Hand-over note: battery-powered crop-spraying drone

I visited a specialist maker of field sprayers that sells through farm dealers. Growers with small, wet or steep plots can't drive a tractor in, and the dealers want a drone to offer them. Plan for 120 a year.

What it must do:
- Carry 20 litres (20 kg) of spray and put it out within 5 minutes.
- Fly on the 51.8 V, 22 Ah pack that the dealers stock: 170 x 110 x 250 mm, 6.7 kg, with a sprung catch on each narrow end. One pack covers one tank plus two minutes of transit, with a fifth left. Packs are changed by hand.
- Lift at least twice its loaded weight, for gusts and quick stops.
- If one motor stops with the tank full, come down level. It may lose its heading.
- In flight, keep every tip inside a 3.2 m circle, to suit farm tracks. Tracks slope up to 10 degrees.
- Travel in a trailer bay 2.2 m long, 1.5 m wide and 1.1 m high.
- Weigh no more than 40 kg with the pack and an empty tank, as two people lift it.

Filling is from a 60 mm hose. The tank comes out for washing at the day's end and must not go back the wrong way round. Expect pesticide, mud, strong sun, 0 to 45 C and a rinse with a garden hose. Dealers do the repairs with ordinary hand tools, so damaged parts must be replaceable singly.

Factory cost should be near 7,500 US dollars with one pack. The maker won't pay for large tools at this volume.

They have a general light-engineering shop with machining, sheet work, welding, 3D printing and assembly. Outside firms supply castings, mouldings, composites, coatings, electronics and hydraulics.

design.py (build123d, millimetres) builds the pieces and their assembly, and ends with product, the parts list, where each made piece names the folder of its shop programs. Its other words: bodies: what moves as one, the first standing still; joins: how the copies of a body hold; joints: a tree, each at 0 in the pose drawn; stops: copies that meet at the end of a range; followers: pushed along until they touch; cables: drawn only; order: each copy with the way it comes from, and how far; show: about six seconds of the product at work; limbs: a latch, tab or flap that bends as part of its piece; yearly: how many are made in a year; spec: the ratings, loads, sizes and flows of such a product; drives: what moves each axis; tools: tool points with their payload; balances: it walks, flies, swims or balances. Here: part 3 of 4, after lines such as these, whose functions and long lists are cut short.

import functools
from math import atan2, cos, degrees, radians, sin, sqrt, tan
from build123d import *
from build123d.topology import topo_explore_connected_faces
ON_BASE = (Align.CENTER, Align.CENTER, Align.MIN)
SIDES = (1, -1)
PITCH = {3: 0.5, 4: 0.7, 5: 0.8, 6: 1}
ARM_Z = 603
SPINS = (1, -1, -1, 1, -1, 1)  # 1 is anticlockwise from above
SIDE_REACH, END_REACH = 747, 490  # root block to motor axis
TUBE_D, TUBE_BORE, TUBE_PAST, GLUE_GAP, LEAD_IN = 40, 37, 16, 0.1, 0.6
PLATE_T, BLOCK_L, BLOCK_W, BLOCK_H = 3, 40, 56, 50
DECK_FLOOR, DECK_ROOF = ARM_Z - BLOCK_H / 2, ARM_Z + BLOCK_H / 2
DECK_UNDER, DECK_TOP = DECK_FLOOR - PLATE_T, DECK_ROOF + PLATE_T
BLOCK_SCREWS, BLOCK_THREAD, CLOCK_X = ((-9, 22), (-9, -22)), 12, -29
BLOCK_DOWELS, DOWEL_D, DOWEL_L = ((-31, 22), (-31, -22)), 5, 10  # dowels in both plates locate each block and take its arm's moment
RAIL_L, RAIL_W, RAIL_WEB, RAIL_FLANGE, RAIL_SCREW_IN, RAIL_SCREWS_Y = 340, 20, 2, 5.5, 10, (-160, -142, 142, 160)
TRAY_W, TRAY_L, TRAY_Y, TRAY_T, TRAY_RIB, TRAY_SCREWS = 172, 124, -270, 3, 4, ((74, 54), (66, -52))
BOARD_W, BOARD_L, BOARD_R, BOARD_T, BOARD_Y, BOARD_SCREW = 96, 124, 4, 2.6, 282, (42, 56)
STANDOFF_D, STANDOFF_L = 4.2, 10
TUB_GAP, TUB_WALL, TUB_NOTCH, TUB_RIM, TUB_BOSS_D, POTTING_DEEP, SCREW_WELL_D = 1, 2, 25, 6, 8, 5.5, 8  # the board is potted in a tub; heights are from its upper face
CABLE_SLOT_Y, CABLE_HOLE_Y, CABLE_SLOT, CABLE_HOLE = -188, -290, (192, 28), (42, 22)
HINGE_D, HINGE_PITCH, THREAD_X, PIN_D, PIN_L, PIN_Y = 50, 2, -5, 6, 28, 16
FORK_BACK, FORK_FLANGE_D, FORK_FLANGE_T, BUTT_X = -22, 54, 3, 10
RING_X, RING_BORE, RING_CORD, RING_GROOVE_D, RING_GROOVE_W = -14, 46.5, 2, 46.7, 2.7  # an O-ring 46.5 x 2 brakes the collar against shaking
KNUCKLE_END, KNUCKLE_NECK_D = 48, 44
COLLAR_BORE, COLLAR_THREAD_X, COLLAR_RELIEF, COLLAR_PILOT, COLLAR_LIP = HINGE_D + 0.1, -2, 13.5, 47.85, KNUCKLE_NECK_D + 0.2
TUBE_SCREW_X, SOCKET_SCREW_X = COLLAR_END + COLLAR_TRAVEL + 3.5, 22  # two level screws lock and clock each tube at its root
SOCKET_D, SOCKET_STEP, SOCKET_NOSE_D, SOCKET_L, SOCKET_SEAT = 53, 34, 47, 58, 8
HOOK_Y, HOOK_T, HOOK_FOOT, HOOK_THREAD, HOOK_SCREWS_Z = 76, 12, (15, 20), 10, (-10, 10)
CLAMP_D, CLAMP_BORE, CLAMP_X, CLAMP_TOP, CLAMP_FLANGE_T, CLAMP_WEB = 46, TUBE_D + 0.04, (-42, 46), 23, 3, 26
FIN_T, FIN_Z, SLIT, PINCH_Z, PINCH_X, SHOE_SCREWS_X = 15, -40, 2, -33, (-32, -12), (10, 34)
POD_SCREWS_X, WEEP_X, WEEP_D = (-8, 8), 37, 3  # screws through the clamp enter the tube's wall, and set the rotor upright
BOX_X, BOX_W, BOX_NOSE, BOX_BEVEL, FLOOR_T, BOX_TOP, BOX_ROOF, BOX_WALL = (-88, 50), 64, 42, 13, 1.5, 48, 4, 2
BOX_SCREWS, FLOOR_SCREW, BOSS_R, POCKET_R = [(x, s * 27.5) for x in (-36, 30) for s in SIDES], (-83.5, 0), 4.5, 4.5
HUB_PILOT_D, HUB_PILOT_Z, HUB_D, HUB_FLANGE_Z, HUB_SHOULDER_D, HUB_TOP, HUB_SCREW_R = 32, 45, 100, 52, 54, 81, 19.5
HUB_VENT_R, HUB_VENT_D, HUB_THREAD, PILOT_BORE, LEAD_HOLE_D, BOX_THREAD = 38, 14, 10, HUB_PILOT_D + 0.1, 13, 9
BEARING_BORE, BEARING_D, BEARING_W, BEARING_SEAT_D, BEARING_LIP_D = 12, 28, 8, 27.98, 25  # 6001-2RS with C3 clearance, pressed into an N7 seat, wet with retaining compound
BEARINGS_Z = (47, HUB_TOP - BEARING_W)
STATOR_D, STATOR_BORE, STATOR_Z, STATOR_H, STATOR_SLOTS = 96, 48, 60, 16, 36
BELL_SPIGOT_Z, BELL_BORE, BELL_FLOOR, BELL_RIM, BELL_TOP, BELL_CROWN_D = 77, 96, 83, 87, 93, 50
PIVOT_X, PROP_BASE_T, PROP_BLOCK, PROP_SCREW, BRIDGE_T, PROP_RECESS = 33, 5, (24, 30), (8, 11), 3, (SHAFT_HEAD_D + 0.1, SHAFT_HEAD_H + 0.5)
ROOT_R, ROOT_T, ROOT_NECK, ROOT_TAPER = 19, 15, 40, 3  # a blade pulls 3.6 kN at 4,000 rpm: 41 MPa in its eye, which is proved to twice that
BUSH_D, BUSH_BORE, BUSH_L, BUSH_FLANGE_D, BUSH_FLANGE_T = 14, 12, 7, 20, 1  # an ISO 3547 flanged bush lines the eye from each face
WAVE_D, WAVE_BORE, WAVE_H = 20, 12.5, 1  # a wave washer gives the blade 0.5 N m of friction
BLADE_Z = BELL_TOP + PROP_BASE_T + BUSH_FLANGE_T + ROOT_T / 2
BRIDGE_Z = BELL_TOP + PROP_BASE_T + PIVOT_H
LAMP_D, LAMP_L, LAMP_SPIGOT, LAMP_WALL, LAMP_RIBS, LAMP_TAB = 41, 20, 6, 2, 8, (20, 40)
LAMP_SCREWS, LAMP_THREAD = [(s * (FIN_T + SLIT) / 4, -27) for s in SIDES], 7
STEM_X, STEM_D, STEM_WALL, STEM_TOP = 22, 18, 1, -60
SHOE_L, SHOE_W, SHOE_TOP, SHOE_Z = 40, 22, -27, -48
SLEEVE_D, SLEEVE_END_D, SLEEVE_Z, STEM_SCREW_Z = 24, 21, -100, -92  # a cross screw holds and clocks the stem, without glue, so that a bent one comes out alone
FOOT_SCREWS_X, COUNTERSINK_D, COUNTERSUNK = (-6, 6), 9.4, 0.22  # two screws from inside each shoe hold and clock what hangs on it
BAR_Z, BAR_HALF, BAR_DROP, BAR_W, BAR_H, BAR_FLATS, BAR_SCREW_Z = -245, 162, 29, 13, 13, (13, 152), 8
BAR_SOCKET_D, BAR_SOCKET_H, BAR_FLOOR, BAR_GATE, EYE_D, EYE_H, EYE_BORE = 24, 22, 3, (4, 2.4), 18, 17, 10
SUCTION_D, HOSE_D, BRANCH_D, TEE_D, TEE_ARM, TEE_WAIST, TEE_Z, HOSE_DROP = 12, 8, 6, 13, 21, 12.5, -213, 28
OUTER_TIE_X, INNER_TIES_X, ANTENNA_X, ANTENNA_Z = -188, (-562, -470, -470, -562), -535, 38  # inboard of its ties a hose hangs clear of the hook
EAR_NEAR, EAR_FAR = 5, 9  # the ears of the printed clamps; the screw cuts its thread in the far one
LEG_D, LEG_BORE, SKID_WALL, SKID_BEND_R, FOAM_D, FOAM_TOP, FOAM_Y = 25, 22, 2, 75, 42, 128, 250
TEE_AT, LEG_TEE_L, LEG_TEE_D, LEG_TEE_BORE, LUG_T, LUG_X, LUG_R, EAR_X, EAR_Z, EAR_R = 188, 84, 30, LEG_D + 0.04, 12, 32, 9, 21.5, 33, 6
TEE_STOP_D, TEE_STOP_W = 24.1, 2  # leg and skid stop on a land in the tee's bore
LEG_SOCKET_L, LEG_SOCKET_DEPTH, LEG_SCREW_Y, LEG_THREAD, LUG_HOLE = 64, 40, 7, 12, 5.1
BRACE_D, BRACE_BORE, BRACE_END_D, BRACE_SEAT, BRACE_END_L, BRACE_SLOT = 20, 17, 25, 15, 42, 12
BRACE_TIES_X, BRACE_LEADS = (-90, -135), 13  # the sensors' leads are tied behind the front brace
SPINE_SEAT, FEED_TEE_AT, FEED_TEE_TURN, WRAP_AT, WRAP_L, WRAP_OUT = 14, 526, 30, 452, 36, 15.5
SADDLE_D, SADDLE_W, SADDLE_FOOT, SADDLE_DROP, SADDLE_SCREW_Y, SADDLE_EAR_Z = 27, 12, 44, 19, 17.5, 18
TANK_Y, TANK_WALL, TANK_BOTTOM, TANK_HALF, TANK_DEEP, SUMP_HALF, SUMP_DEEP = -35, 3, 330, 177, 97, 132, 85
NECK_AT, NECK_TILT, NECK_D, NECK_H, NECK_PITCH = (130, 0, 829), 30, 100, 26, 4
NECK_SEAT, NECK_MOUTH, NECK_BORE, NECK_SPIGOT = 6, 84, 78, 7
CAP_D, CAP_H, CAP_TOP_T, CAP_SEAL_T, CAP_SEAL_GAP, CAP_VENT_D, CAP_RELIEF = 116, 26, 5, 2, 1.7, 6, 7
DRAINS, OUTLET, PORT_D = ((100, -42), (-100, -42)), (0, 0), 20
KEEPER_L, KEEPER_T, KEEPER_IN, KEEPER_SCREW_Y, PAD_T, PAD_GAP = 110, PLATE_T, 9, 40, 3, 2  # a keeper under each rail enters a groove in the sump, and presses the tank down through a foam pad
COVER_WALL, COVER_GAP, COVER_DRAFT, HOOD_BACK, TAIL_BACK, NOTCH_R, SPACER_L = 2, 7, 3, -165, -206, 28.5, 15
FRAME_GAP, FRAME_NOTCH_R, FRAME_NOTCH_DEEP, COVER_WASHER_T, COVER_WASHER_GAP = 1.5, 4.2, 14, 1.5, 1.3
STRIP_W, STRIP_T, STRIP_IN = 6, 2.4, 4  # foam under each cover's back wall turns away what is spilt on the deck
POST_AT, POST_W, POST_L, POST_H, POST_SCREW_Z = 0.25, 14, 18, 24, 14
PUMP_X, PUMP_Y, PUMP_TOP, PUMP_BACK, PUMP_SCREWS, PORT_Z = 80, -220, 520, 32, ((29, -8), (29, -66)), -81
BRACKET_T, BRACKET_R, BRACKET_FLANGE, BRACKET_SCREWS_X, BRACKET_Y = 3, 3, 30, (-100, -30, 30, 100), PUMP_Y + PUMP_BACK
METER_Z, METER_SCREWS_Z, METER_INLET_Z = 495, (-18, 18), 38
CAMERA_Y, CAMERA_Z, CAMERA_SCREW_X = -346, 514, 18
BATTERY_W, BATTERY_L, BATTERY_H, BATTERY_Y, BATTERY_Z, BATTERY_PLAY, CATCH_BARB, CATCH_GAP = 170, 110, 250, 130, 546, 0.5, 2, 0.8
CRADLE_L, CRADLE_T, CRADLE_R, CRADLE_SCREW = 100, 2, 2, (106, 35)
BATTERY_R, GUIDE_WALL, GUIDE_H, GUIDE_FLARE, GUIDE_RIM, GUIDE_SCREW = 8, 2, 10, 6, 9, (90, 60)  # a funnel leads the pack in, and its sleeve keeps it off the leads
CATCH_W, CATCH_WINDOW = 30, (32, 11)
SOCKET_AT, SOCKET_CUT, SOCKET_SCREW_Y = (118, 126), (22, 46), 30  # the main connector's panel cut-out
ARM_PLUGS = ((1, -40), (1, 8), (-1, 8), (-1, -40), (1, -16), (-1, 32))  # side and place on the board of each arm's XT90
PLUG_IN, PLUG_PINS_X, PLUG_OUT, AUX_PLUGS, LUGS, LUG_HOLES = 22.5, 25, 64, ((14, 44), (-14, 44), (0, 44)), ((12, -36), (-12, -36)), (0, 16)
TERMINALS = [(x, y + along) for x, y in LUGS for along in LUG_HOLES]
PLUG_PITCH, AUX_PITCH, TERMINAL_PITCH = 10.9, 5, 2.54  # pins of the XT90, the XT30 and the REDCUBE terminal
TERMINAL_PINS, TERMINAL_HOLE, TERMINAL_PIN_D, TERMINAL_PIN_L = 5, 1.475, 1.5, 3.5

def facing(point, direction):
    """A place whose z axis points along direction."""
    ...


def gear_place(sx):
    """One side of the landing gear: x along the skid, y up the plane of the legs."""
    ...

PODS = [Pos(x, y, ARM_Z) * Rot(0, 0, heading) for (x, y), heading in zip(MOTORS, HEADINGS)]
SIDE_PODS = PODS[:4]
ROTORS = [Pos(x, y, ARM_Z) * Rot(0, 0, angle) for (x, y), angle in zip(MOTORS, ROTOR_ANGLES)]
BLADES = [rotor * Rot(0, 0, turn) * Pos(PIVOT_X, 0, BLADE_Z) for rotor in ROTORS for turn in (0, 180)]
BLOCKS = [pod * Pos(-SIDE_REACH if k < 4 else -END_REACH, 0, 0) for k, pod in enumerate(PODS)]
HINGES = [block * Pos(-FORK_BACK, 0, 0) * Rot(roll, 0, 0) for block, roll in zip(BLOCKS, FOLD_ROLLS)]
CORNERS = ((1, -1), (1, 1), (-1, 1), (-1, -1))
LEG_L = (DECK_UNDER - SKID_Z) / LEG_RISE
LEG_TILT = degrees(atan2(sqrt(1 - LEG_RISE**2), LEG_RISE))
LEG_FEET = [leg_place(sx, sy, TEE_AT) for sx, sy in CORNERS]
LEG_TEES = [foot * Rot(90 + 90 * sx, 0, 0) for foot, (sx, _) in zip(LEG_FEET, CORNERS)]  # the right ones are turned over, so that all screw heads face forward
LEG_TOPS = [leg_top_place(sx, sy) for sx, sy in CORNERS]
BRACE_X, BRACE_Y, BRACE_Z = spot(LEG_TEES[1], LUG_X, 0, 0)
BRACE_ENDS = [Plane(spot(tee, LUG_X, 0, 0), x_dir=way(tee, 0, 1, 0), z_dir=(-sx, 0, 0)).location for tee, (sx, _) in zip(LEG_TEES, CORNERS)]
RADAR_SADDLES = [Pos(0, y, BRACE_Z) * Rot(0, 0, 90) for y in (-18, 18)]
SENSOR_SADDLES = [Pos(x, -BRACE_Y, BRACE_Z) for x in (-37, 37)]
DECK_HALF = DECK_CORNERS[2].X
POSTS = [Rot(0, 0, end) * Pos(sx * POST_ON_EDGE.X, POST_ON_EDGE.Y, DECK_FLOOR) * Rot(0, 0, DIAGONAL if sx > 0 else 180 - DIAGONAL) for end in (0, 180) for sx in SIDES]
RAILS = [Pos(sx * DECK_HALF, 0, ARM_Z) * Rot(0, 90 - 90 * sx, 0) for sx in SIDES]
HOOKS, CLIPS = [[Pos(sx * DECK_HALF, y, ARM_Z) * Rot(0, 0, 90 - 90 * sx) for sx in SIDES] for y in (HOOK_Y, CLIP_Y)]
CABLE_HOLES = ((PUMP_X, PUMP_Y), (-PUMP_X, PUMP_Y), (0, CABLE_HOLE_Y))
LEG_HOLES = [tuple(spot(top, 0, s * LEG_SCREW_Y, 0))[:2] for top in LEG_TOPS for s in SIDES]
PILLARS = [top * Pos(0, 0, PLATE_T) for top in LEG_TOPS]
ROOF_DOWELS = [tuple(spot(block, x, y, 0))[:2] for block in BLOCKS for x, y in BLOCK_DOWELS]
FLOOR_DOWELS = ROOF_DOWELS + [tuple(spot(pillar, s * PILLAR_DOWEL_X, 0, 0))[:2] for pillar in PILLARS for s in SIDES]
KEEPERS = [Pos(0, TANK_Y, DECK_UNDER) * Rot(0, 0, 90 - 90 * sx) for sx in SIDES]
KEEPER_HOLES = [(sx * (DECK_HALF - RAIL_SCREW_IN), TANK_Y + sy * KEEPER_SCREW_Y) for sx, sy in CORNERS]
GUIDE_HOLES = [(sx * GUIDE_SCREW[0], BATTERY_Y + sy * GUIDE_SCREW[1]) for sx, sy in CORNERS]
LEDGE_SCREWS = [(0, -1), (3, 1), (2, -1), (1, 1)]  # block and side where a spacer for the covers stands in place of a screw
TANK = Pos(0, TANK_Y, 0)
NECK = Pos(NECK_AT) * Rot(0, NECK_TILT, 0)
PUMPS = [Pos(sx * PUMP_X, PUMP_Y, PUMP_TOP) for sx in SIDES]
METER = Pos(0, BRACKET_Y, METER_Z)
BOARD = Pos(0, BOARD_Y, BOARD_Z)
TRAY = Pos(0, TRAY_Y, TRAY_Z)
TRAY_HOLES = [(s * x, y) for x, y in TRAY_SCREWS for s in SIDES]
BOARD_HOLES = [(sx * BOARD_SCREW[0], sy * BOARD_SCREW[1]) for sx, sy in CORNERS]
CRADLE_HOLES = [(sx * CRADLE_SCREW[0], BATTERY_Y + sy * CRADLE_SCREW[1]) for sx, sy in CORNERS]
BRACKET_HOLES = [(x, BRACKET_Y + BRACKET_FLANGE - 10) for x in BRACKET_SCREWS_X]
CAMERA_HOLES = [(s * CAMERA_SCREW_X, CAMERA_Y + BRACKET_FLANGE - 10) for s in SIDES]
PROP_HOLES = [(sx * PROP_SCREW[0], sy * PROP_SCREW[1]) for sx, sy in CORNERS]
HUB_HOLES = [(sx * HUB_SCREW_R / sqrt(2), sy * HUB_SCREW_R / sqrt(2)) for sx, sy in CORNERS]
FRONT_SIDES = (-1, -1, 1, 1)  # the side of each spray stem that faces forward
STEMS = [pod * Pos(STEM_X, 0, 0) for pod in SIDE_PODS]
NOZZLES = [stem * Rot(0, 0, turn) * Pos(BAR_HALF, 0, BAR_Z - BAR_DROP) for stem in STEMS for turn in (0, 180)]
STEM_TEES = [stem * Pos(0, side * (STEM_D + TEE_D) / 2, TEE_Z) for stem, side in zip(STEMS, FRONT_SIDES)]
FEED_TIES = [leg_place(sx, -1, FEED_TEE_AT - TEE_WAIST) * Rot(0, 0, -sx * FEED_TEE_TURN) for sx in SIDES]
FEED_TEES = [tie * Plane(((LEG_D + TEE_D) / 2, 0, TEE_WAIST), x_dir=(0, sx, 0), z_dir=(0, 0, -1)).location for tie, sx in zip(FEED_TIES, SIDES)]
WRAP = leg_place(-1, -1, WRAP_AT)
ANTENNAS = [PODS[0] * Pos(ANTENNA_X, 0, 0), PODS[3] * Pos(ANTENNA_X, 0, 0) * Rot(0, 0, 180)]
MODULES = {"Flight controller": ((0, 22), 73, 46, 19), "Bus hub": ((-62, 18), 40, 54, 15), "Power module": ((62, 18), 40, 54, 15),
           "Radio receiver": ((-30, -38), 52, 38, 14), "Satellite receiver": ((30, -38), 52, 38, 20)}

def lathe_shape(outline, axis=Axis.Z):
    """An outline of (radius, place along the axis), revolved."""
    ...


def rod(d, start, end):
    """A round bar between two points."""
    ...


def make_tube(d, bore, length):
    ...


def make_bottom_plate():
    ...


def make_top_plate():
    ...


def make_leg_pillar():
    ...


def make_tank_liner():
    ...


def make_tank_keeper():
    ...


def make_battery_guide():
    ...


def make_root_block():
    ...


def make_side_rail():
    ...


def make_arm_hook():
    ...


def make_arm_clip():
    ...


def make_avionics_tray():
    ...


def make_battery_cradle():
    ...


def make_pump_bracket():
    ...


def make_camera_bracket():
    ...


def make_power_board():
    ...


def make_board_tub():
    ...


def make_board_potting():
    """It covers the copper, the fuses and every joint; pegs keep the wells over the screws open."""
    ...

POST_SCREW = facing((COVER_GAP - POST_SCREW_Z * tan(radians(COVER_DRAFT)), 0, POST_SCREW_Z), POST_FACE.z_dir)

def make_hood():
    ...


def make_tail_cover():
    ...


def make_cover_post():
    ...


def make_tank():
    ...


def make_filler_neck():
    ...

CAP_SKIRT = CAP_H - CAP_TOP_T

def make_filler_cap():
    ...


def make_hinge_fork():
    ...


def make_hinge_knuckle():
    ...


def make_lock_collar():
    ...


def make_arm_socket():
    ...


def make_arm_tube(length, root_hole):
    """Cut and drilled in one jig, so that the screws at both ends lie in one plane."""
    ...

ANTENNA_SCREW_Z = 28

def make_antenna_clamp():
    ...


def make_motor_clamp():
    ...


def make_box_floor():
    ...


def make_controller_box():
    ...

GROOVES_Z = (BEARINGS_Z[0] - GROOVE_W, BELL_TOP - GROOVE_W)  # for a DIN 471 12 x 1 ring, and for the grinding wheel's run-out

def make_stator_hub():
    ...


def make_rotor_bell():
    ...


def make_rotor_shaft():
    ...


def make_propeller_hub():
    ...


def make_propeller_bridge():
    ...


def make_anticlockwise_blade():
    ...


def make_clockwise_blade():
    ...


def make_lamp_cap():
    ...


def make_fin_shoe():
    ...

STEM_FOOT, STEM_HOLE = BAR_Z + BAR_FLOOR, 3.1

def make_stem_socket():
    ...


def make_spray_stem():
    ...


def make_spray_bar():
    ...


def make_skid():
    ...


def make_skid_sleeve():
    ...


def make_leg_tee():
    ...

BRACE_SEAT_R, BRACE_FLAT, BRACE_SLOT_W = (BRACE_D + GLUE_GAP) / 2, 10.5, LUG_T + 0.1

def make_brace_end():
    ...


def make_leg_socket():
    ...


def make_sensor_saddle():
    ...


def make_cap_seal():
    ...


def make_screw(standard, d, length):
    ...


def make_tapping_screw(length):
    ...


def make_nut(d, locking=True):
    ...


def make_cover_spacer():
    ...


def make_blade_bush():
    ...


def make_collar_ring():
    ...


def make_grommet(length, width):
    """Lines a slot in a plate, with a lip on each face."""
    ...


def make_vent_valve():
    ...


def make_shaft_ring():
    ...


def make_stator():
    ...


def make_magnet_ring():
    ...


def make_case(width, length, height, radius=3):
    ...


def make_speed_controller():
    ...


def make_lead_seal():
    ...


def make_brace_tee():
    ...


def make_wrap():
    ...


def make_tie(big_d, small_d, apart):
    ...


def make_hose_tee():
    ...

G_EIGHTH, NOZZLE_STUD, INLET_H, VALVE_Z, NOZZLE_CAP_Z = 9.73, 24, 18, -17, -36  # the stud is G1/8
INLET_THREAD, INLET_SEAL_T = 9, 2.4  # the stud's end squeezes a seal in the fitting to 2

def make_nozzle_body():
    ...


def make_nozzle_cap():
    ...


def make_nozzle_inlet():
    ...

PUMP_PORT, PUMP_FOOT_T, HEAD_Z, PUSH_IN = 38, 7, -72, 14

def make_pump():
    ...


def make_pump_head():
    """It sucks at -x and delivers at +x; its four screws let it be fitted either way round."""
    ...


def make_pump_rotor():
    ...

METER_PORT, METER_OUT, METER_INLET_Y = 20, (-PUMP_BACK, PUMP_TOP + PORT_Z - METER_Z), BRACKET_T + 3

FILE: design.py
def make_flow_meter():
    y, z = METER_OUT
    ports, rooms = zip(push_in_port(SUCTION_D, (0, METER_INLET_Y, METER_INLET_Z), (0, 1, 0)), *[push_in_port(SUCTION_D, (s * METER_PORT, y, z), (s, 0, 0)) for s in SIDES])
    with BuildPart() as meter:
        Box(26, 8, 48, align=(Align.CENTER, Align.MAX, Align.CENTER))
        add([rod(34, (0, -8, 0), (0, -46, 0)), rod(26, (0, -46, 0), (0, -50, 0))])
        add([rod(16, (0, y, z - 8), (0, y, METER_INLET_Z + 8)), rod(14, (-METER_PORT, y, z), (METER_PORT, y, z)), rod(14, (0, y, METER_INLET_Z), (0, 0, METER_INLET_Z)), *ports])
        add([rod(7, (0, y, z), (0, y, METER_INLET_Z)), rod(6, (-METER_PORT, y, z), (METER_PORT, y, z)), rod(6, (0, y, METER_INLET_Z), (0, 0, METER_INLET_Z)), *rooms], mode=Mode.SUBTRACT)
        add([rod(3, (0, 0, h), (0, -7.5, h)) for h in METER_SCREWS_Z], mode=Mode.SUBTRACT)
    return meter.part


def make_drain_cup():
    return lathe_shape([(7, TANK_WALL), (PORT_D / 2 - 0.1, TANK_WALL), (PORT_D / 2 - 0.1, 0), (20, 0), (20, -4), (17, -5), (17, -12), (19, -12), (19, -32), (17, -34), (0, -34), (0, -31), (14, -31), (14, -8), (7, -5)])


OUTLET_DROP, COUPLING_D, COUPLING_Y, COUPLING_NOSE_D, COUPLING_NOSE = 18, 20, (32, 56), 13, 14  # both halves shut as they part


def make_tank_outlet():
    with BuildPart() as outlet:
        add(lathe_shape([(0, TANK_WALL), (PORT_D / 2 - 0.1, TANK_WALL), (PORT_D / 2 - 0.1, 0), (16, 0), (16, -4), (9, -5), (9, -OUTLET_DROP), (0, -OUTLET_DROP)]))
        add([rod(14, (-40, 0, -OUTLET_DROP), (20, 0, -OUTLET_DROP)), rod(COUPLING_D, (0, -8, -OUTLET_DROP), (0, -COUPLING_Y[0], -OUTLET_DROP))])
        add([rod(8, (0, 0, TANK_WALL), (0, 0, -OUTLET_DROP - 4)), rod(7, (0, 0, -OUTLET_DROP), (0, -COUPLING_Y[0], -OUTLET_DROP)),
             rod(COUPLING_NOSE_D, (0, COUPLING_NOSE - COUPLING_Y[0], -OUTLET_DROP), (0, -COUPLING_Y[0], -OUTLET_DROP))], mode=Mode.SUBTRACT)
    return outlet.part


def push_in_port(hose_d, mouth, direction):
    """The body of a push-in port, and the room for the hose in it."""
    mouth, way_in = Vector(mouth), -Vector(direction)
    return rod(1.5 * hose_d, mouth, mouth + way_in * (PUSH_IN + 1)), rod(hose_d, mouth, mouth + way_in * PUSH_IN)


def make_hose_coupling():
    (face, end), z = COUPLING_Y, -OUTLET_DROP
    port, room = push_in_port(SUCTION_D, (0, -end, z), (0, -1, 0))
    with BuildPart() as coupling:
        add([rod(COUPLING_NOSE_D, (0, COUPLING_NOSE - face, z), (0, -face, z)), rod(COUPLING_D, (0, -face, z), (0, PUSH_IN - end, z)), port])
        add([room, rod(7, (0, 0, z), (0, -end, z))], mode=Mode.SUBTRACT)
    return coupling.part


def make_battery():
    latch, side = DECK_ROOF - CATCH_GAP - BATTERY_Z, BATTERY_W / 2
    with BuildPart() as pack:
        add(make_case(BATTERY_W, BATTERY_L, BATTERY_H, BATTERY_R))
        with BuildSketch(Plane.XZ):
            with Locations((0, BATTERY_H)):
                RectangleRounded(120, 56, 12)
                RectangleRounded(96, 36, 6, mode=Mode.SUBTRACT)
        extrude(amount=10, both=True)
        for s in SIDES:  # a sprung catch on each side hooks into the guide
            with Locations((s * side, 0, latch - 5)):
                Box(12, CATCH_W + 4, 70, mode=Mode.SUBTRACT)
            with BuildSketch(Plane.XZ):
                Polygon(*[(s * (side + x), latch + z) for x, z in ((-2, -41), (0, -41), (0, -8), (CATCH_BARB, -1), (CATCH_BARB, 0), (BATTERY_PLAY, 0), (BATTERY_PLAY, 26), (-2, 26))[::s]], align=None)
            extrude(amount=CATCH_W / 2, both=True)
    return pack.part


SOCKET_H, SHROUD, SHROUD_H, SHROUD_WALL, SOCKET_BELOW, BATTERY_PLUG_H = 6, (24, 48), 28, 2, 38, 26
POLE_D, POLE_Y, POLE_H = 10, 11, 22  # the pins end 6 down their shroud, and the pack's live contacts begin 6 up their bores


def plug_nose(play):
    """Two corners are cut off, so that the plug fits one way only."""
    with BuildSketch(mode=Mode.PRIVATE) as nose:
        Rectangle(*[size - 2 * (SHROUD_WALL + play) for size in SHROUD])
        chamfer(nose.vertices().group_by(Axis.Y)[0], 4)
    return nose.sketch


def make_battery_socket():
    """The aircraft's half, with the pins; under the deck its two leads leave aft, one over the other."""
    with BuildPart() as socket:
        add([make_case(SHROUD[0] + 2, 2 * SOCKET_SCREW_Y + 10, SOCKET_H), make_case(*SHROUD, SHROUD_H)])
        with BuildSketch():
            RectangleRounded(SOCKET_CUT[0] - 0.6, SOCKET_CUT[1] - 0.6, 2)
        extrude(amount=-SOCKET_BELOW)
        extrude(Plane.XY.offset(SOCKET_H) * plug_nose(0), amount=SHROUD_H, mode=Mode.SUBTRACT)
        add([rod(POLE_D, (0, s * POLE_Y, 0), (0, s * POLE_Y, POLE_H)) for s in SIDES])
        add([rod(3, (0, s * SOCKET_SCREW_Y, 0), (0, s * SOCKET_SCREW_Y, SOCKET_H)) for s in SIDES], mode=Mode.SUBTRACT)
    return socket.part


def make_battery_plug():
    """The pack's half, with its contacts sunk in the nose."""
    with BuildPart() as plug:
        add(Pos(0, 0, SHROUD_H) * make_case(*SHROUD, BATTERY_PLUG_H))
        extrude(Plane.XY.offset(SOCKET_H) * plug_nose(0.2), amount=SHROUD_H - SOCKET_H)
        add([rod(POLE_D, (0, s * POLE_Y, 0), (0, s * POLE_Y, POLE_H + 2)) for s in SIDES], mode=Mode.SUBTRACT)
    return plug.part


PLUG_W, PLUG_H, AUX_SIZE, AUX_H, TERMINAL_W, TERMINAL_H, STUD_L = 20.8, 10.3, (11, 6), 14, 13, 6, 11
MAINS_D, PALM_T, BARREL_D, BARREL_Y = 10, 2.5, 12, (-9, -21)  # a 25 mm2 lead and its lug
BOOT_W, BOOT_H, BOOT_WALL = 18, 14.5, 1.5


def make_arm_plug():
    w = PLUG_W / 2
    with BuildPart() as plug:
        with BuildSketch(Plane.YZ.offset(PLUG_IN)):
            Polygon((-w, 0), (w - 3, 0), (w, 3), (w, PLUG_H - 3), (w - 3, PLUG_H), (-w, PLUG_H), align=None)
        extrude(amount=PLUG_OUT - PLUG_IN)
    return plug.part


def make_battery_terminal():
    with BuildPart() as terminal:
        Box(TERMINAL_W, TERMINAL_W, TERMINAL_H, align=ON_BASE)
        Cylinder(3, TERMINAL_H + STUD_L, align=ON_BASE)
        with BuildSketch():
            with GridLocations(TERMINAL_PITCH, TERMINAL_PITCH, TERMINAL_PINS, TERMINAL_PINS):
                Circle(TERMINAL_PIN_D / 2)
        extrude(amount=-TERMINAL_PIN_L)
    return terminal.part


def make_cable_lug():
    with BuildPart() as lug:
        with BuildSketch():
            with Locations((0, (LUG_HOLES[1] - 3) / 2)):
                RectangleRounded(TERMINAL_W, LUG_HOLES[1] + 17, 3)
            with Locations(*[(0, y) for y in LUG_HOLES]):
                Circle(3.2, mode=Mode.SUBTRACT)
        extrude(amount=PALM_T)
        add(rod(BARREL_D, *[(0, y, BARREL_D / 2 + 0.1) for y in BARREL_Y]))
    return lug.part


def make_lug_boot():
    back, front = BARREL_Y[1] - BOOT_WALL, LUG_HOLES[1] + BOOT_W / 2
    with BuildPart() as boot:
        with Locations((0, (back + front) / 2, 0)):
            add(make_case(BOOT_W, front - back, BOOT_H))
            Box(BOOT_W - 2 * BOOT_WALL, front - back - 2 * BOOT_WALL, BOOT_H - BOOT_WALL, align=ON_BASE, mode=Mode.SUBTRACT)
        with BuildSketch(Plane.XZ.offset(-back)):
            SlotCenterToCenter(2 * (TERMINAL_H + BARREL_D / 2 - POTTING_DEEP), MAINS_D, rotation=90)
        extrude(amount=-BOOT_WALL, mode=Mode.SUBTRACT)
    return boot.part


def make_foam(width, length, thickness):
    with BuildPart() as foam:
        Box(width, length, thickness, align=ON_BASE)
    return foam.part


def make_dowel(d, length, lead):
    r = d / 2
    return lathe_shape([(0, 0), (r - lead, 0), (r, lead), (r, length - lead), (r - lead, length), (0, length)])


def make_front_camera():
    with BuildPart() as camera:
        add(Rot(90, 0, 0) * make_case(68, 42, 30, 6))
        add([rod(24, (0, -30, 0), (0, -37, 0)), *[rod(12, (s * 23, -30, 0), (s * 23, -32, 0)) for s in SIDES]])
        add([rod(16, (0, -35, 0), (0, -37, 0)), *[rod(3, (s * CAMERA_SCREW_X, 0, 0), (s * CAMERA_SCREW_X, -8, 0)) for s in SIDES]], mode=Mode.SUBTRACT)
    return camera.part


EYE_CAMERA_Z, EYE_CAMERA_X = -100, (-38, 15)


def make_nose_camera():
    back, front = EYE_CAMERA_X
    with BuildPart() as camera:
        add(Pos(0, 0, EYE_CAMERA_Z) * lathe_shape([(0, back), (22, back), (30, back + 12), (30, front), (0, front)], Axis.X))
        add([rod(8, (front - 14, sy * 18, EYE_CAMERA_Z + sz * 24), (front, sy * 18, EYE_CAMERA_Z + sz * 24)) for sy, sz in CORNERS])
        with Locations((-2, 0, SHOE_Z)):
            Box(26, 24, 28, align=(Align.CENTER, Align.CENTER, Align.MAX))
        add([rod(4, (x, 0, SHOE_Z), (x, 0, SHOE_Z - 10)) for x in FOOT_SCREWS_X], mode=Mode.SUBTRACT)
    return camera.part


def make_radar():
    with BuildPart() as radar:
        add(lathe_shape([(0, 0), (33, 0), (39, -8), (39, -38), (35, -42), (0, -42)]))
        add([rod(3, (sx * SADDLE_SCREW_Y, sy * 18, 0), (sx * SADDLE_SCREW_Y, sy * 18, -8)) for sx, sy in CORNERS], mode=Mode.SUBTRACT)
    return radar.part


SENSOR_FRONT, SENSOR_H = -34, 28


def make_range_sensor():
    with BuildPart() as sensor:
        with BuildSketch():
            RectangleRounded(88, 48, 5)
        extrude(amount=-6)
        with BuildSketch():
            with Locations((0, SENSOR_FRONT)):
                RectangleRounded(58, 56, 7, align=(Align.CENTER, Align.MIN))
        extrude(amount=-SENSOR_H)
        add([rod(3, (sx * 37, sy * SADDLE_SCREW_Y, 0), (sx * 37, sy * SADDLE_SCREW_Y, -6)) for sx, sy in CORNERS], mode=Mode.SUBTRACT)
    return sensor.part


def make_antenna():
    return lathe_shape([(0, 0), (11, 0), (11, 46), (9.5, 48), (0, 48)])


def make_module(name):
    return make_case(*MODULES[name][1:])


# ---- Screws: name, standard, diameter, length, places. Those that go into metal, not into a lock nut, are set with medium thread locker
# It cracks PC and ASA: the lamp, cover, tray and sensor screws have a nylon patch instead, and are only run in snug

UP, DOWN, FLIP = Vector(0, 0, 1), Vector(0, 0, -1), Rot(180, 0, 0)
FROM_MINUS_Y = Rot(90, 0, 0)
BOLT_HOLES = CRADLE_HOLES + BRACKET_HOLES + CAMERA_HOLES
SADDLES = RADAR_SADDLES + SENSOR_SADDLES
SHOE_PODS = PODS[:5]
SPACERS = [BLOCKS[k] * Pos(BLOCK_SCREWS[0][0], s * BLOCK_SCREWS[0][1], DECK_TOP - ARM_Z) for k, s in LEDGE_SCREWS]
SCREWS = {
    "Floor screw": ("ISO7380", 5, 12, [b * Pos(x, y, DECK_UNDER - ARM_Z) * FLIP for b in BLOCKS for x, y in BLOCK_SCREWS]),
    "Roof screw": ("ISO7380", 5, 12, [b * Pos(x, y, DECK_TOP - ARM_Z) for k, b in enumerate(BLOCKS) for x, y in BLOCK_SCREWS if (k, y // abs(y)) not in LEDGE_SCREWS]),
    "Clocking screw": ("ISO7380", 5, 16, [b * turn * Pos(CLOCK_X, 0, DECK_TOP - ARM_Z) for turn in (Rot(), FLIP) for b in BLOCKS]),
    "Rail screw": ("ISO7380", 4, 8, [Pos(sx * (DECK_HALF - RAIL_SCREW_IN), y, ARM_Z) * turn * Pos(0, 0, DECK_TOP - ARM_Z) for turn in (Rot(), FLIP) for sx in SIDES for y in RAIL_SCREWS_Y]),
    "Hook screw": ("ISO7380", 4, 10, [h * facing((-RAIL_WEB, 0, z), (-1, 0, 0)) for pair in zip(HOOKS, CLIPS) for h in pair for z in HOOK_SCREWS_Z]),

    "Leg screw": ("ISO4762", 5, 65, [Pos(x, y, DECK_TOP) for x, y in LEG_HOLES]),
    "Keeper screw": ("ISO7380", 4, 12, [Pos(x, y, DECK_UNDER - KEEPER_T) * FLIP for x, y in KEEPER_HOLES]),
    "Bracket bolt": ("ISO7380", 4, 12, [Pos(*at, DECK_UNDER - (CRADLE_T if at in CRADLE_HOLES else BRACKET_T)) * FLIP for at in BOLT_HOLES]),
    "Board screw": ("ISO7380", 3, 8, [BOARD * Pos(x, y, BOARD_T) for x, y in BOARD_HOLES]),
    "Tray screw": ("ISO7380", 3, 8, [TRAY * Pos(x, y, TRAY_T) for x, y in TRAY_HOLES]),
    "Socket screw": ("ISO7380", 3, 8, [Pos(SOCKET_AT[0], SOCKET_AT[1] + s * SOCKET_SCREW_Y, DECK_ROOF) * FLIP for s in SIDES]),
    "Cover screw": ("ISO7380", 5, 10, [spacer * Pos(0, 0, SPACER_L + COVER_WALL + COVER_WASHER_GAP) for spacer in SPACERS]),
    "Pump screw": ("ISO7380", 3, 10, [p * facing((s * x, PUMP_BACK + BRACKET_T, z), (0, 1, 0)) for p in PUMPS for s in SIDES for x, z in PUMP_SCREWS]
                   + [METER * facing((0, BRACKET_T, z), (0, 1, 0)) for z in METER_SCREWS_Z]),
    "Camera screw": ("ISO7380", 3, 10, [facing((s * CAMERA_SCREW_X, CAMERA_Y + BRACKET_T, CAMERA_Z), (0, 1, 0)) for s in SIDES]),
    "Sensor screw": ("ISO7380", 3, 10, [p * Pos(0, s * SADDLE_SCREW_Y, 4 - SADDLE_DROP) for p in SADDLES for s in SIDES]),
    "Tee screw": ("ISO4762", 4, 12, [t * facing((EAR_X, -LUG_T / 2, s * EAR_Z), (0, -1, 0)) for t in LEG_TEES for s in SIDES]),
    "Brace screw": ("ISO4762", 5, 22, [e * facing((-BRACE_FLAT, 0, 0), (-1, 0, 0)) for e in BRACE_ENDS]),
    "Tube screw": ("ISO4762", 4, 6, [b * facing((TUBE_SCREW_X - FORK_BACK, s * TUBE_D / 2, 0), (0, s, 0)) for b in BLOCKS[:4] for s in SIDES]),
    "Socket set screw": ("ISO4026", 4, 10, [b * facing((SOCKET_SCREW_X, s * SOCKET_D / 2, 0), (0, s, 0)) for b in BLOCKS[4:] for s in SIDES]),
    "Pod screw": ("ISO7380", 3, 6, [p * facing((x, s * CLAMP_D / 2, 0), (0, s, 0)) for p in PODS for s in SIDES for x in POD_SCREWS_X]),
    "Pinch screw": ("ISO4762", 4, 14, [p * Pos(x, -FIN_T / 2, PINCH_Z) * FROM_MINUS_Y for p in PODS for x in PINCH_X]),
    "Shoe screw": ("ISO4762", 4, 20, [p * Pos(x, -SHOE_W / 2, PINCH_Z) * FROM_MINUS_Y for p in SHOE_PODS for x in SHOE_SCREWS_X]),  # tapped in the far half of the fin, as the pinch screws are
    "Lamp screw": ("ISO7380", 3, 8, [p * facing((CLAMP_X[1] + LAMP_WALL, y, z), (1, 0, 0)) for p in PODS for y, z in LAMP_SCREWS]),
    "Box screw": ("ISO4762", 3, 12, [p * Pos(x, y, CLAMP_TOP - CLAMP_FLANGE_T) * FLIP for p in PODS for x, y in BOX_SCREWS]),
    "Lid screw": ("ISO7380", 3, 8, [p * Pos(*FLOOR_SCREW, CLAMP_TOP) * FLIP for p in PODS]),
    "Motor screw": ("ISO4762", 4, 12, [p * Pos(x, y, BOX_TOP - BOX_ROOF) * FLIP for p in PODS for x, y in HUB_HOLES]),
    "Propeller screw": ("ISO4762", 4, 35, [r * Pos(x, y, BRIDGE_Z + BRIDGE_T) for r in ROTORS for x, y in PROP_HOLES]),
    "Blade bolt": ("ISO4762", 6, 20, [b * Pos(0, 0, BRIDGE_Z + BRIDGE_T - BLADE_Z) for b in BLADES]),
    "Foot screw": ("ISO10642", 4, 16, [p * Pos(STEM_X + x, 0, FIN_Z - COUNTERSUNK) for p in SHOE_PODS for x in FOOT_SCREWS_X]),
    "Stem screw": ("ISO7380", 3, 25, [s * facing((SLEEVE_END_D / 2, 0, STEM_SCREW_Z), (1, 0, 0)) for s in STEMS]),
    "Bar screw": ("ISO7380", 3, 30, [s * facing((0, side * (BAR_SOCKET_D / 2 + 0.3), BAR_Z + BAR_SCREW_Z), (0, side, 0)) for s, side in zip(STEMS, FRONT_SIDES)]),
}
TAPPING_SCREWS = {
    "Post screw": (9.5, [p * Pos(-POST_L / 2, 0, -PLATE_T) * FLIP for p in POSTS]),
    "Guide screw": (9.5, [Pos(x, y, DECK_ROOF) * FLIP for x, y in GUIDE_HOLES]),
    "Skirt screw": (9.5, [p * POST_SCREW for p in POSTS]),
    "Saddle screw": (13, [p * Pos(0, -EAR_NEAR, SADDLE_EAR_Z) * FROM_MINUS_Y for p in SADDLES]),
    "Antenna screw": (13, [p * Pos(0, -EAR_NEAR, ANTENNA_SCREW_Z) * FROM_MINUS_Y for p in ANTENNAS]),
}


def screws(name):
    *size, places = SCREWS.get(name) or TAPPING_SCREWS[name]
    return copies(make_screw(*size) if name in SCREWS else make_tapping_screw(*size), places)


def copies(piece, places, at=Pos()):
    return [place * at * piece for place in places]


ALONG_X = Rot(0, 90, 0)
SIDE_TUBE_L = SIDE_REACH + FORK_BACK - KNUCKLE_END + TUBE_PAST
END_TUBE_L = END_REACH - SOCKET_SEAT + TUBE_PAST
LEG_TUBE_L = round(LEG_L - LEG_SOCKET_L + LEG_SOCKET_DEPTH - TEE_AT - TEE_STOP_W / 2 - 0.05, 1)
BRACE_L, SPINE_L = int(2 * (BRACE_X - BRACE_SEAT)), int(2 * (BRACE_Y - SPINE_SEAT))
STRIP_L = int(2 * DECK_HALF) - 6
SKIDS = [gear_place(sx) for sx in SIDES]
LAMPS = [pod * Pos(CLAMP_X[1], 0, 0) * Plane((0, 0, 0), x_dir=(0, 1, 0), z_dir=(1, 0, 0)).location for pod in PODS]
ARM_TIES = [pod * Pos(x, 0, 0) * ALONG_X for pod, inner in zip(SIDE_PODS, INNER_TIES_X) for x in (OUTER_TIE_X, inner)]
CAP = TANK * NECK * Pos(0, 0, NECK_H + CAP_SEAL_GAP)
NOSE_CAMERA = PODS[4] * Pos(STEM_X, 0, 0)
RADAR, SENSOR = Pos(0, 0, BRACE_Z - SADDLE_DROP), Pos(0, -BRACE_Y, BRACE_Z - SADDLE_DROP)
SOCKET = Pos(*SOCKET_AT, DECK_TOP)
PLUGS = [BOARD * Pos(0, y, BOARD_T) * Rot(0, 0, 90 - 90 * side) for side, y in ARM_PLUGS]
ON_TRAY = {name: TRAY * Pos(*at, TRAY_T) for name, (at, *_) in MODULES.items()}

if __name__ == "__main__":
    assembly = Compound(children=[
        Pos(0, 0, DECK_UNDER) * make_bottom_plate(),  # Bottom plate-1
        Pos(0, 0, DECK_ROOF) * make_top_plate(),  # Top plate-1
        *copies(make_root_block(), BLOCKS),  # Root block
        *copies(make_leg_pillar(), PILLARS),  # Leg pillar
        *copies(make_dowel(DOWEL_D, DOWEL_L, 0.5), [Pos(x, y, DECK_UNDER) for x, y in FLOOR_DOWELS]),  # Floor dowel
        *copies(make_dowel(DOWEL_D, DOWEL_L, 0.5), [Pos(x, y, DECK_TOP - DOWEL_L) for x, y in ROOF_DOWELS]),  # Roof dowel
        *copies(make_side_rail(), RAILS),  # Side rail
        *copies(make_arm_hook(), HOOKS),  # Arm hook
        *copies(make_arm_clip(), CLIPS),  # Arm clip
        *copies(make_grommet(*CABLE_HOLE), [Pos(x, y, DECK_UNDER) for x, y in CABLE_HOLES]),  # Floor grommet
        Pos(0, CABLE_SLOT_Y, DECK_ROOF) * make_grommet(*CABLE_SLOT),  # Roof grommet-1
        make_battery_cradle(),  # Battery cradle-1
        make_battery_guide(),  # Battery guide-1
        make_tank_liner(),  # Tank liner-1
        *copies(make_tank_keeper(), KEEPERS),  # Tank keeper
        *copies(make_foam(KEEPER_IN, KEEPER_L - 10, PAD_T), KEEPERS, Pos(SUMP_HALF - KEEPER_IN / 2, 0, -KEEPER_T - PAD_T)),  # Tank pad
        make_pump_bracket(),  # Pump bracket-1
        make_camera_bracket(),  # Camera bracket-1
        TRAY * make_avionics_tray(),  # Avionics tray-1
        BOARD * make_power_board(),  # Power board-1
        BOARD * make_board_tub(),  # Board tub-1
        BOARD * make_board_potting(),  # Board potting-1
        make_hood(),  # Hood-1
        Rot(0, 0, 180) * make_tail_cover(),  # Tail cover-1
        *copies(make_foam(STRIP_L, STRIP_W, STRIP_T), [Pos(0, y, DECK_TOP) for y in (HOOD_BACK - STRIP_IN, STRIP_IN - TAIL_BACK)]),  # Cover seal
        *copies(make_cover_post(), POSTS),  # Cover post
        *copies(make_cover_spacer(), SPACERS),  # Cover spacer
        *copies(make_tube(10, 5.1, COVER_WASHER_T), SPACERS, Pos(0, 0, SPACER_L + COVER_WALL + COVER_WASHER_GAP - COVER_WASHER_T)),  # Cover washer
        *copies(make_tube(STANDOFF_D, 3, STANDOFF_L), [BOARD * Pos(x, y, -STANDOFF_L) for x, y in BOARD_HOLES] + [TRAY * Pos(x, y, -STANDOFF_L) for x, y in TRAY_HOLES]),  # Standoff
        TANK * make_tank(),  # Tank-1
        TANK * NECK * make_filler_neck(),  # Filler neck-1
        CAP * make_filler_cap(),  # Filler cap-1
        CAP * Pos(0, 0, -CAP_SEAL_T) * make_cap_seal(),  # Cap seal-1
        CAP * make_vent_valve(),  # Vent valve-1
        *copies(make_drain_cup(), [TANK * Pos(x, y, TANK_BOTTOM) for x, y in DRAINS]),  # Drain cup
        TANK * Pos(*OUTLET, TANK_BOTTOM) * make_tank_outlet(),  # Tank outlet-1
        TANK * Pos(*OUTLET, TANK_BOTTOM) * make_hose_coupling(),  # Hose coupling-1
        *copies(make_hinge_fork(), HINGES),  # Hinge fork
        *copies(make_hinge_knuckle(), HINGES),  # Hinge knuckle
        *copies(make_lock_collar(), HINGES),  # Lock collar
        *copies(make_collar_ring(), HINGES, Pos(RING_X, 0, 0) * ALONG_X),  # Collar ring
        *copies(make_dowel(PIN_D, PIN_L, 0.6), HINGES, Pos(0, PIN_Y, -PIN_L / 2)),  # Hinge pin
        *copies(make_arm_socket(), BLOCKS[4:]),  # Arm socket
        *copies(make_arm_tube(SIDE_TUBE_L, TUBE_SCREW_X - KNUCKLE_END), SIDE_PODS, Pos(TUBE_PAST - SIDE_TUBE_L, 0, 0) * ALONG_X),  # Side tube
        *copies(make_arm_tube(END_TUBE_L, SOCKET_SCREW_X - SOCKET_SEAT), PODS[4:], Pos(TUBE_PAST - END_TUBE_L, 0, 0) * ALONG_X),  # End tube
        *copies(make_antenna_clamp(), ANTENNAS),  # Antenna clamp
        *copies(make_antenna(), ANTENNAS, Pos(0, 0, ANTENNA_Z)),  # Antenna
        *copies(make_tie(TUBE_D, HOSE_D, HOSE_DROP), ARM_TIES),  # Arm tie
        *copies(make_motor_clamp(), PODS),  # Motor clamp
        *copies(make_box_floor(), PODS, Pos(0, 0, CLAMP_TOP)),  # Box floor
        *copies(make_controller_box(), PODS),  # Controller box
        *copies(make_speed_controller(), PODS),  # Speed controller
        *copies(make_lead_seal(), PODS, Pos(-HUB_VENT_R, 0, BOX_TOP - BOX_ROOF)),  # Lead seal
        *copies(make_lamp_cap(), LAMPS),  # Lamp cap
        *copies(make_case(35.6, 35.6, 4, 17.7), LAMPS, Pos(0, 0, -5)),  # Arm lamp
        *copies(make_stator_hub(), PODS),  # Stator hub
        *copies(make_stator(), PODS, Pos(0, 0, STATOR_Z)),  # Stator
        *copies(make_tube(BEARING_D, 17.7, BEARING_W), [pod * Pos(0, 0, z) for pod in PODS for z in BEARINGS_Z]),  # Bearing outer ring
        *copies(make_tube(17.1, BEARING_BORE, BEARING_W), [rotor * Pos(0, 0, z) for rotor in ROTORS for z in BEARINGS_Z]),  # Bearing inner ring
        *copies(make_rotor_shaft(), ROTORS),  # Rotor shaft
        *copies(make_tube(17, 12.1, BELL_FLOOR - HUB_TOP), ROTORS, Pos(0, 0, HUB_TOP)),  # Bell spacer
        *copies(make_shaft_ring(), ROTORS, Pos(0, 0, GROOVES_Z[0] + 0.05)),  # Shaft ring
        *copies(make_rotor_bell(), ROTORS),  # Rotor bell
        *copies(make_magnet_ring(), ROTORS),  # Magnet ring
        *copies(make_propeller_hub(), ROTORS),  # Propeller hub
        *copies(make_propeller_bridge(), ROTORS, Pos(0, 0, BRIDGE_Z)),  # Propeller bridge
        *copies(make_blade_bush(), [blade * turn for blade in BLADES for turn in (FLIP, Rot())], Pos(0, 0, ROOT_T / 2)),  # Blade bush
        *copies(make_tube(WAVE_D, WAVE_BORE, WAVE_H), BLADES, Pos(0, 0, ROOT_T / 2 + BUSH_FLANGE_T)),  # Wave washer
        *copies(make_anticlockwise_blade(), [blade for k, blade in enumerate(BLADES) if SPINS[k // 2] > 0]),  # Anticlockwise blade
        *copies(make_clockwise_blade(), [blade for k, blade in enumerate(BLADES) if SPINS[k // 2] < 0]),  # Clockwise blade
        *copies(make_fin_shoe(), SHOE_PODS, Pos(STEM_X, 0, 0)),  # Fin shoe
        *copies(make_stem_socket(), STEMS),  # Stem socket
        *copies(make_spray_stem(), STEMS, Pos(0, 0, STEM_FOOT)),  # Spray stem
        *copies(make_spray_bar(), STEMS, Pos(0, 0, BAR_Z)),  # Spray bar
        *copies(make_nut(3), [screw * Pos(0, 0, -BAR_SOCKET_D - 0.6) * FLIP for screw in SCREWS["Bar screw"][3]]),  # Bar nut
        *copies(make_nut(3, locking=False), SCREWS["Stem screw"][3], Pos(0, 0, -SLEEVE_END_D) * FLIP),  # Stem nut
        *copies(make_nozzle_body(), NOZZLES),  # Nozzle body
        *copies(make_nozzle_cap(), NOZZLES, Pos(0, 0, NOZZLE_CAP_Z)),  # Nozzle cap
        *copies(make_nozzle_inlet(), NOZZLES, Pos(0, 0, EYE_H)),  # Nozzle inlet
        *copies(make_tube(G_EIGHTH, 5, INLET_SEAL_T), NOZZLES, Pos(0, 0, EYE_H + INLET_THREAD - INLET_SEAL_T)),  # Nozzle seal
        *copies(make_hose_tee(), STEM_TEES),  # Hose tee
        *copies(make_hose_tee(), FEED_TEES),  # Feed tee
        *copies(make_tie(STEM_D, TEE_D, (STEM_D + TEE_D) / 2), [stem * Pos(0, 0, TEE_Z + TEE_WAIST) * Rot(0, 0, 90 * side) for stem, side in zip(STEMS, FRONT_SIDES)]),  # Stem tie
        *copies(make_tie(LEG_D, TEE_D, (LEG_D + TEE_D) / 2), FEED_TIES),  # Leg tie
        *copies(make_tie(BRACE_D, 7, BRACE_LEADS), [Plane((x, -BRACE_Y, BRACE_Z), x_dir=(0, 1, 0), z_dir=(1, 0, 0)).location for x in BRACE_TIES_X]),  # Brace tie
        WRAP * make_wrap(),  # Cable wrap-1
        *copies(make_skid(), SKIDS),  # Skid
        *copies(make_skid_sleeve(), [skid * Rot(0, turn, 0) for skid in SKIDS for turn in (0, 180)]),  # Skid sleeve
        *copies(make_leg_tee(), LEG_TEES),  # Leg tee
        *copies(make_tube(LEG_D, LEG_BORE, LEG_TUBE_L), LEG_FEET, Pos(0, 0, TEE_STOP_W / 2)),  # Leg
        *copies(make_leg_socket(), LEG_TOPS, Rot(0, -LEG_TILT, 0)),  # Leg socket
        *copies(make_brace_end(), BRACE_ENDS),  # Brace end
        *copies(make_tube(BRACE_D, BRACE_BORE, BRACE_L), [Pos(-BRACE_L / 2, s * BRACE_Y, BRACE_Z) * ALONG_X for s in (-1, 1)]),  # Brace
        *copies(make_brace_tee(), [Rot(0, 0, turn) * Pos(0, -BRACE_Y, BRACE_Z) for turn in (0, 180)]),  # Brace tee
        Pos(0, SPINE_L / 2, BRACE_Z) * FROM_MINUS_Y * make_tube(BRACE_D, BRACE_BORE, SPINE_L),  # Middle tube-1
        *copies(make_sensor_saddle(), SADDLES),  # Sensor saddle
        RADAR * make_radar(),  # Radar-1
        SENSOR * make_range_sensor(),  # Range sensor-1
        SENSOR * Pos(0, SENSOR_FRONT, -17) * FROM_MINUS_Y * make_case(32, 12, 1.5, 2),  # Sensor window-1
        Pos(0, CAMERA_Y, CAMERA_Z) * make_front_camera(),  # Front camera-1
        NOSE_CAMERA * make_nose_camera(),  # Nose camera-1
        NOSE_CAMERA * Pos(EYE_CAMERA_X[1], 0, EYE_CAMERA_Z) * ALONG_X * make_tube(56, 46, 4),  # Camera bezel-1
        NOSE_CAMERA * Pos(EYE_CAMERA_X[1], 0, EYE_CAMERA_Z) * ALONG_X * make_case(40, 40, 3, 19.9),  # Camera lens-1
        *copies(make_pump(), PUMPS),  # Pump
        *copies(make_pump_head(), [pump * Rot(0, 0, 90 - 90 * sx) for pump, sx in zip(PUMPS, SIDES)]),  # Pump head
        *copies(make_pump_rotor(), PUMPS),  # Pump rotor
        METER * make_flow_meter(),  # Flow meter-1
        Pos(0, BATTERY_Y, BATTERY_Z) * make_battery(),  # Battery-1
        SOCKET * make_battery_socket(),  # Battery socket-1
        SOCKET * make_battery_plug(),  # Battery plug-1
        *copies(make_arm_plug(), PLUGS),  # Arm plug
        *copies(make_case(*AUX_SIZE, AUX_H, 2), [BOARD * Pos(x, y, BOARD_T) for x, y in AUX_PLUGS]),  # Accessory plug
        *copies(make_battery_terminal(), [BOARD * Pos(x, y, BOARD_T) for x, y in TERMINALS]),  # Battery terminal
        *copies(make_cable_lug(), [BOARD * Pos(x, y, BOARD_T + TERMINAL_H) for x, y in LUGS]),  # Cable lug
        *copies(make_nut(6), [BOARD * Pos(x, y, BOARD_T + TERMINAL_H + PALM_T) for x, y in TERMINALS]),  # Terminal nut
        *copies(make_lug_boot(), [BOARD * Pos(x, y, BOARD_T + POTTING_DEEP) for x, y in LUGS]),  # Lug boot
        ON_TRAY["Flight controller"] * make_module("Flight controller"),  # Flight controller-1
        ON_TRAY["Bus hub"] * make_module("Bus hub"),  # Bus hub-1
        ON_TRAY["Power module"] * make_module("Power module"),  # Power module-1
        ON_TRAY["Radio receiver"] * make_module("Radio receiver"),  # Radio receiver-1
        ON_TRAY["Satellite receiver"] * make_module("Satellite receiver"),  # Satellite receiver-1
        *copies(make_nut(4), [Pos(x, y, DECK_FLOOR) for x, y in BOLT_HOLES]),  # Bracket nut
        *screws("Floor screw"),  # Floor screw
        *screws("Roof screw"),  # Roof screw
        *screws("Clocking screw"),  # Clocking screw
        *screws("Rail screw"),  # Rail screw
        *screws("Hook screw"),  # Hook screw
        *screws("Leg screw"),  # Leg screw
        *screws("Keeper screw"),  # Keeper screw
        *screws("Bracket bolt"),  # Bracket bolt
        *screws("Board screw"),  # Board screw
        *screws("Tray screw"),  # Tray screw
        *screws("Socket screw"),  # Socket screw
        *screws("Cover screw"),  # Cover screw
        *screws("Pump screw"),  # Pump screw
        *screws("Camera screw"),  # Camera screw
        *screws("Sensor screw"),  # Sensor screw
        *screws("Tee screw"),  # Tee screw
        *screws("Brace screw"),  # Brace screw
        *screws("Tube screw"),  # Tube screw
        *screws("Socket set screw"),  # Socket set screw
        *screws("Pod screw"),  # Pod screw
        *screws("Pinch screw"),  # Pinch screw
        *screws("Shoe screw"),  # Shoe screw
        *screws("Box screw"),  # Box screw
        *screws("Lid screw"),  # Lid screw
        *screws("Motor screw"),  # Motor screw
        *screws("Propeller screw"),  # Propeller screw
        *screws("Blade bolt"),  # Blade bolt
        *screws("Foot screw"),  # Foot screw
        *screws("Lamp screw"),  # Lamp screw
        *screws("Stem screw"),  # Stem screw
        *screws("Bar screw"),  # Bar screw
        *screws("Post screw"),  # Post screw
        *screws("Guide screw"),  # Guide screw
        *screws("Skirt screw"),  # Skirt screw
        *screws("Saddle screw"),  # Saddle screw
        *screws("Antenna screw"),  # Antenna screw
    ])


# ---- Product

def n(name, *numbers):
    return [f"{name}-{k}" for k in numbers]


def each(name, k, per=1):
    """The copies of a piece that belong to the k-th arm, leg or side."""
    return n(name, *range(k * per + 1, (k + 1) * per + 1))


def one(name, k=0):
    return f"{name}-{k + 1}"


def xyz(vector, digits=3):
    return [round(v, digits) for v in vector]


def made(name, material, finish, **more):
    return {name: {"folder": name.lower().replace(" ", "_"), "material": material, "finish": finish, **more}}


def bought(name, sold_as, material, finish, grams, **more):
    return {name: {"bought": sold_as, "material": material, "finish": finish, "grams": grams, **more}}


def thread(male, d, start, end, pitch=None):
    return {"male": male, "d": d, "pitch": pitch or PITCH[d], "from": list(start), "to": list(end)}


def carbon_tube(name, d, bore, length, more=""):
    return bought(name, f"carbon fibre tube {d} x {bore} x {length}{more}", "carbon fibre composite", "#3a3a3d plastic", round(0.00122 * (d * d - bore * bore) * length))


ALLOY, HINGE_ALLOY, SHEET, SHAFT_STEEL = "aluminium 6061-T6", "aluminium 7075-T6", "aluminium 5052-H32", "stainless steel 420"
PALE, DARK, BLACK, RED = "aluminium", "#222224 anodised", "#1d1d1f plastic", "#f02a44 plastic"
MOTOR = "frameless outrunner motor 96 x 16, 110 KV, 36 slots, 42 poles, 14S, 4 N m, 9 N m peak"
PUMP = "diaphragm pump with brushless motor and driver, 44 to 61 V, 60 W, 5 l/min, 3.5 bar, IP67; reversible head with push-in ports, 12 mm in and 8 mm out"
NOZZLE = "anti-drip spray nozzle G1/8 with bayonet cap, strainer and 110-015 flat-fan tip"
INLET = "push-in fitting G1/8 female for 6 mm hose, straight, 10 bar, with captive FKM face seal"
EYE = "sealed survey camera 12 V 3 W, IP67"
RANGER = "forward range sensor with status lamp 12 V 2 W, IP67"
MAINS = "anti-spark battery connector with 10 mm contacts, 300 A, 600 A for 10 s, IP65 mated; shrouded panel half and touch-proof cable half"
COUPLING = "spin-weld tank outlet with line strainer and self-sealing quick coupling, push-in port for 12 mm hose"
PIECES = {
    **made("Bottom plate", ALLOY, DARK), **made("Top plate", ALLOY, DARK), **made("Root block", ALLOY, DARK), **made("Side rail", ALLOY, DARK),
    **made("Arm hook", "acetal (POM)", BLACK), **made("Arm clip", "acetal (POM)", BLACK), **made("Battery cradle", SHEET, DARK), **made("Pump bracket", SHEET, DARK), **made("Camera bracket", SHEET, DARK),
    **made("Avionics tray", "ASA", BLACK), **made("Power board", "FR4", "green"), **made("Hood", "ASA", RED), **made("Tail cover", "ASA", RED), **made("Cover post", "ASA", BLACK),
    **made("Leg pillar", ALLOY, DARK), **made("Tank liner", "ASA", BLACK), **made("Tank keeper", ALLOY, DARK), **made("Battery guide", "ASA", BLACK), **made("Board tub", "ASA", BLACK),
    **made("Tank", "HDPE", "#f1eeee plastic"), **made("Filler neck", "HDPE", "#f1eeee plastic", threads=[thread(True, NECK_D, (0, 0, NECK_H), (0, 0, NECK_SEAT), NECK_PITCH)]),
    **made("Filler cap", "HDPE", "#55504e plastic", threads=[thread(False, NECK_D, (0, 0, -CAP_SKIRT), (0, 0, -CAP_RELIEF), NECK_PITCH)]),
    **made("Cap seal", "rubber EPDM", "black rubber"),
    **made("Hinge fork", HINGE_ALLOY, DARK, threads=[thread(True, HINGE_D, (BUTT_X, 0, 0), (THREAD_X, 0, 0), HINGE_PITCH)]),
    **made("Hinge knuckle", HINGE_ALLOY, PALE),
    **made("Lock collar", ALLOY, DARK, threads=[thread(False, HINGE_D, (COLLAR_THREAD_X, 0, 0), (BUTT_X, 0, 0), HINGE_PITCH)]),
    **made("Arm socket", ALLOY, PALE), **made("Antenna clamp", "ASA", BLACK),
    **made("Motor clamp", ALLOY, PALE), **made("Box floor", ALLOY, PALE), **made("Controller box", ALLOY, PALE), **made("Lamp cap", "PC", "#8fe070 plastic"),
    **made("Stator hub", ALLOY, PALE), **made("Rotor shaft", SHAFT_STEEL, "stainless steel"), **made("Rotor bell", ALLOY, PALE),
    **made("Propeller hub", ALLOY, PALE), **made("Propeller bridge", ALLOY, PALE),
    **made("Anticlockwise blade", "PA6-GF30", "#3c3f48 plastic"), **made("Clockwise blade", "PA6-GF30", "#3c3f48 plastic"),
    **made("Fin shoe", ALLOY, PALE), **made("Stem socket", ALLOY, DARK), **made("Spray stem", ALLOY, DARK), **made("Spray bar", "PA6-GF30", "#2c2826 plastic"),
    **made("Skid", "aluminium 6061-T4", PALE), **made("Leg tee", ALLOY, DARK), **made("Leg socket", ALLOY, DARK), **made("Brace end", ALLOY, DARK), **made("Sensor saddle", "ASA", BLACK),
    **carbon_tube("Side tube", TUBE_D, TUBE_BORE, SIDE_TUBE_L, ", drilled"), **carbon_tube("End tube", TUBE_D, TUBE_BORE, END_TUBE_L, ", drilled"), **carbon_tube("Leg", LEG_D, LEG_BORE, LEG_TUBE_L),
    **carbon_tube("Brace", BRACE_D, BRACE_BORE, BRACE_L), **carbon_tube("Middle tube", BRACE_D, BRACE_BORE, SPINE_L),
    **bought("Skid sleeve", "foam rubber sleeve 42 x 25 x 210", "foam", "#3b3636 rubber", 28),
    **bought("Brace tee", "nylon tee for 20 mm tube", "PA6", BLACK, 19),
    **bought("Stator", MOTOR, "electrical steel", "copper", 440), **bought("Magnet ring", MOTOR, "steel", "#18181a paint", 175),
    "Bearing outer ring": {"bought": "BEARING 6001"}, "Bearing inner ring": {"bought": "BEARING 6001"},
    **bought("Bell spacer", "shim rings 12 x 17, 2 in all, stainless", "stainless steel 304", "stainless steel", 1.8),  # picked at assembly for 0.05 of end float
    **bought("Shaft ring", "shaft circlip DIN 471 12 x 1, groove 11.5 x 1.1", "stainless spring steel 301", "stainless steel", 0.5),
    **bought("Blade bush", "flanged bronze bush ISO 3547, 12 x 14 x 7, flange 20 x 1", "phosphor bronze", "bronze", 3.8),

    **bought("Wave washer", "wave spring washer 12.5 x 20 x 0.3, stainless, 1.5 free, 120 N at 1", "stainless spring steel 301", "stainless steel", 0.45),
    **bought("Floor grommet", "oval rubber grommet for a 42 x 22 slot, 3 mm panel", "rubber EPDM", "black rubber", 1),
    **bought("Roof grommet", "rubber edge trim for a 3 mm panel, 416 long", "rubber EPDM", "black rubber", 3.5),
    **bought("Vent valve", "duckbill valve for a 6 mm hole, opens inward at 2 mbar", "silicone", "black rubber", 0.4),
    **bought("Speed controller", "potted brushless speed controller 14S, 80 A, 120 A peak, with plug panel", "epoxy", BLACK, 130),
    **bought("Lead seal", "three-way silicone grommet 14 x 9 for a 13 mm hole and 4 mm leads", "silicone", "black rubber", 1),
    **bought("Arm lamp", "LED navigation lamp module 12 V 1 W", "PC", "white plastic", 5),
    **bought("Hinge pin", f"hardened dowel pin {PIN_D} m6 x {PIN_L}, stainless, ISO 8734", "stainless steel 420", "stainless steel", 6.2),
    "Floor dowel": {"bought": f"ISO2338 {DOWEL_D}x{DOWEL_L}", "finish": "stainless steel"}, "Roof dowel": {"bought": f"ISO2338 {DOWEL_D}x{DOWEL_L}", "finish": "stainless steel"},
    **bought("Tank pad", f"self-adhesive EPDM foam tape {KEEPER_IN} x {PAD_T} x {KEEPER_L - 10}", "foam", "black rubber", 0.5),
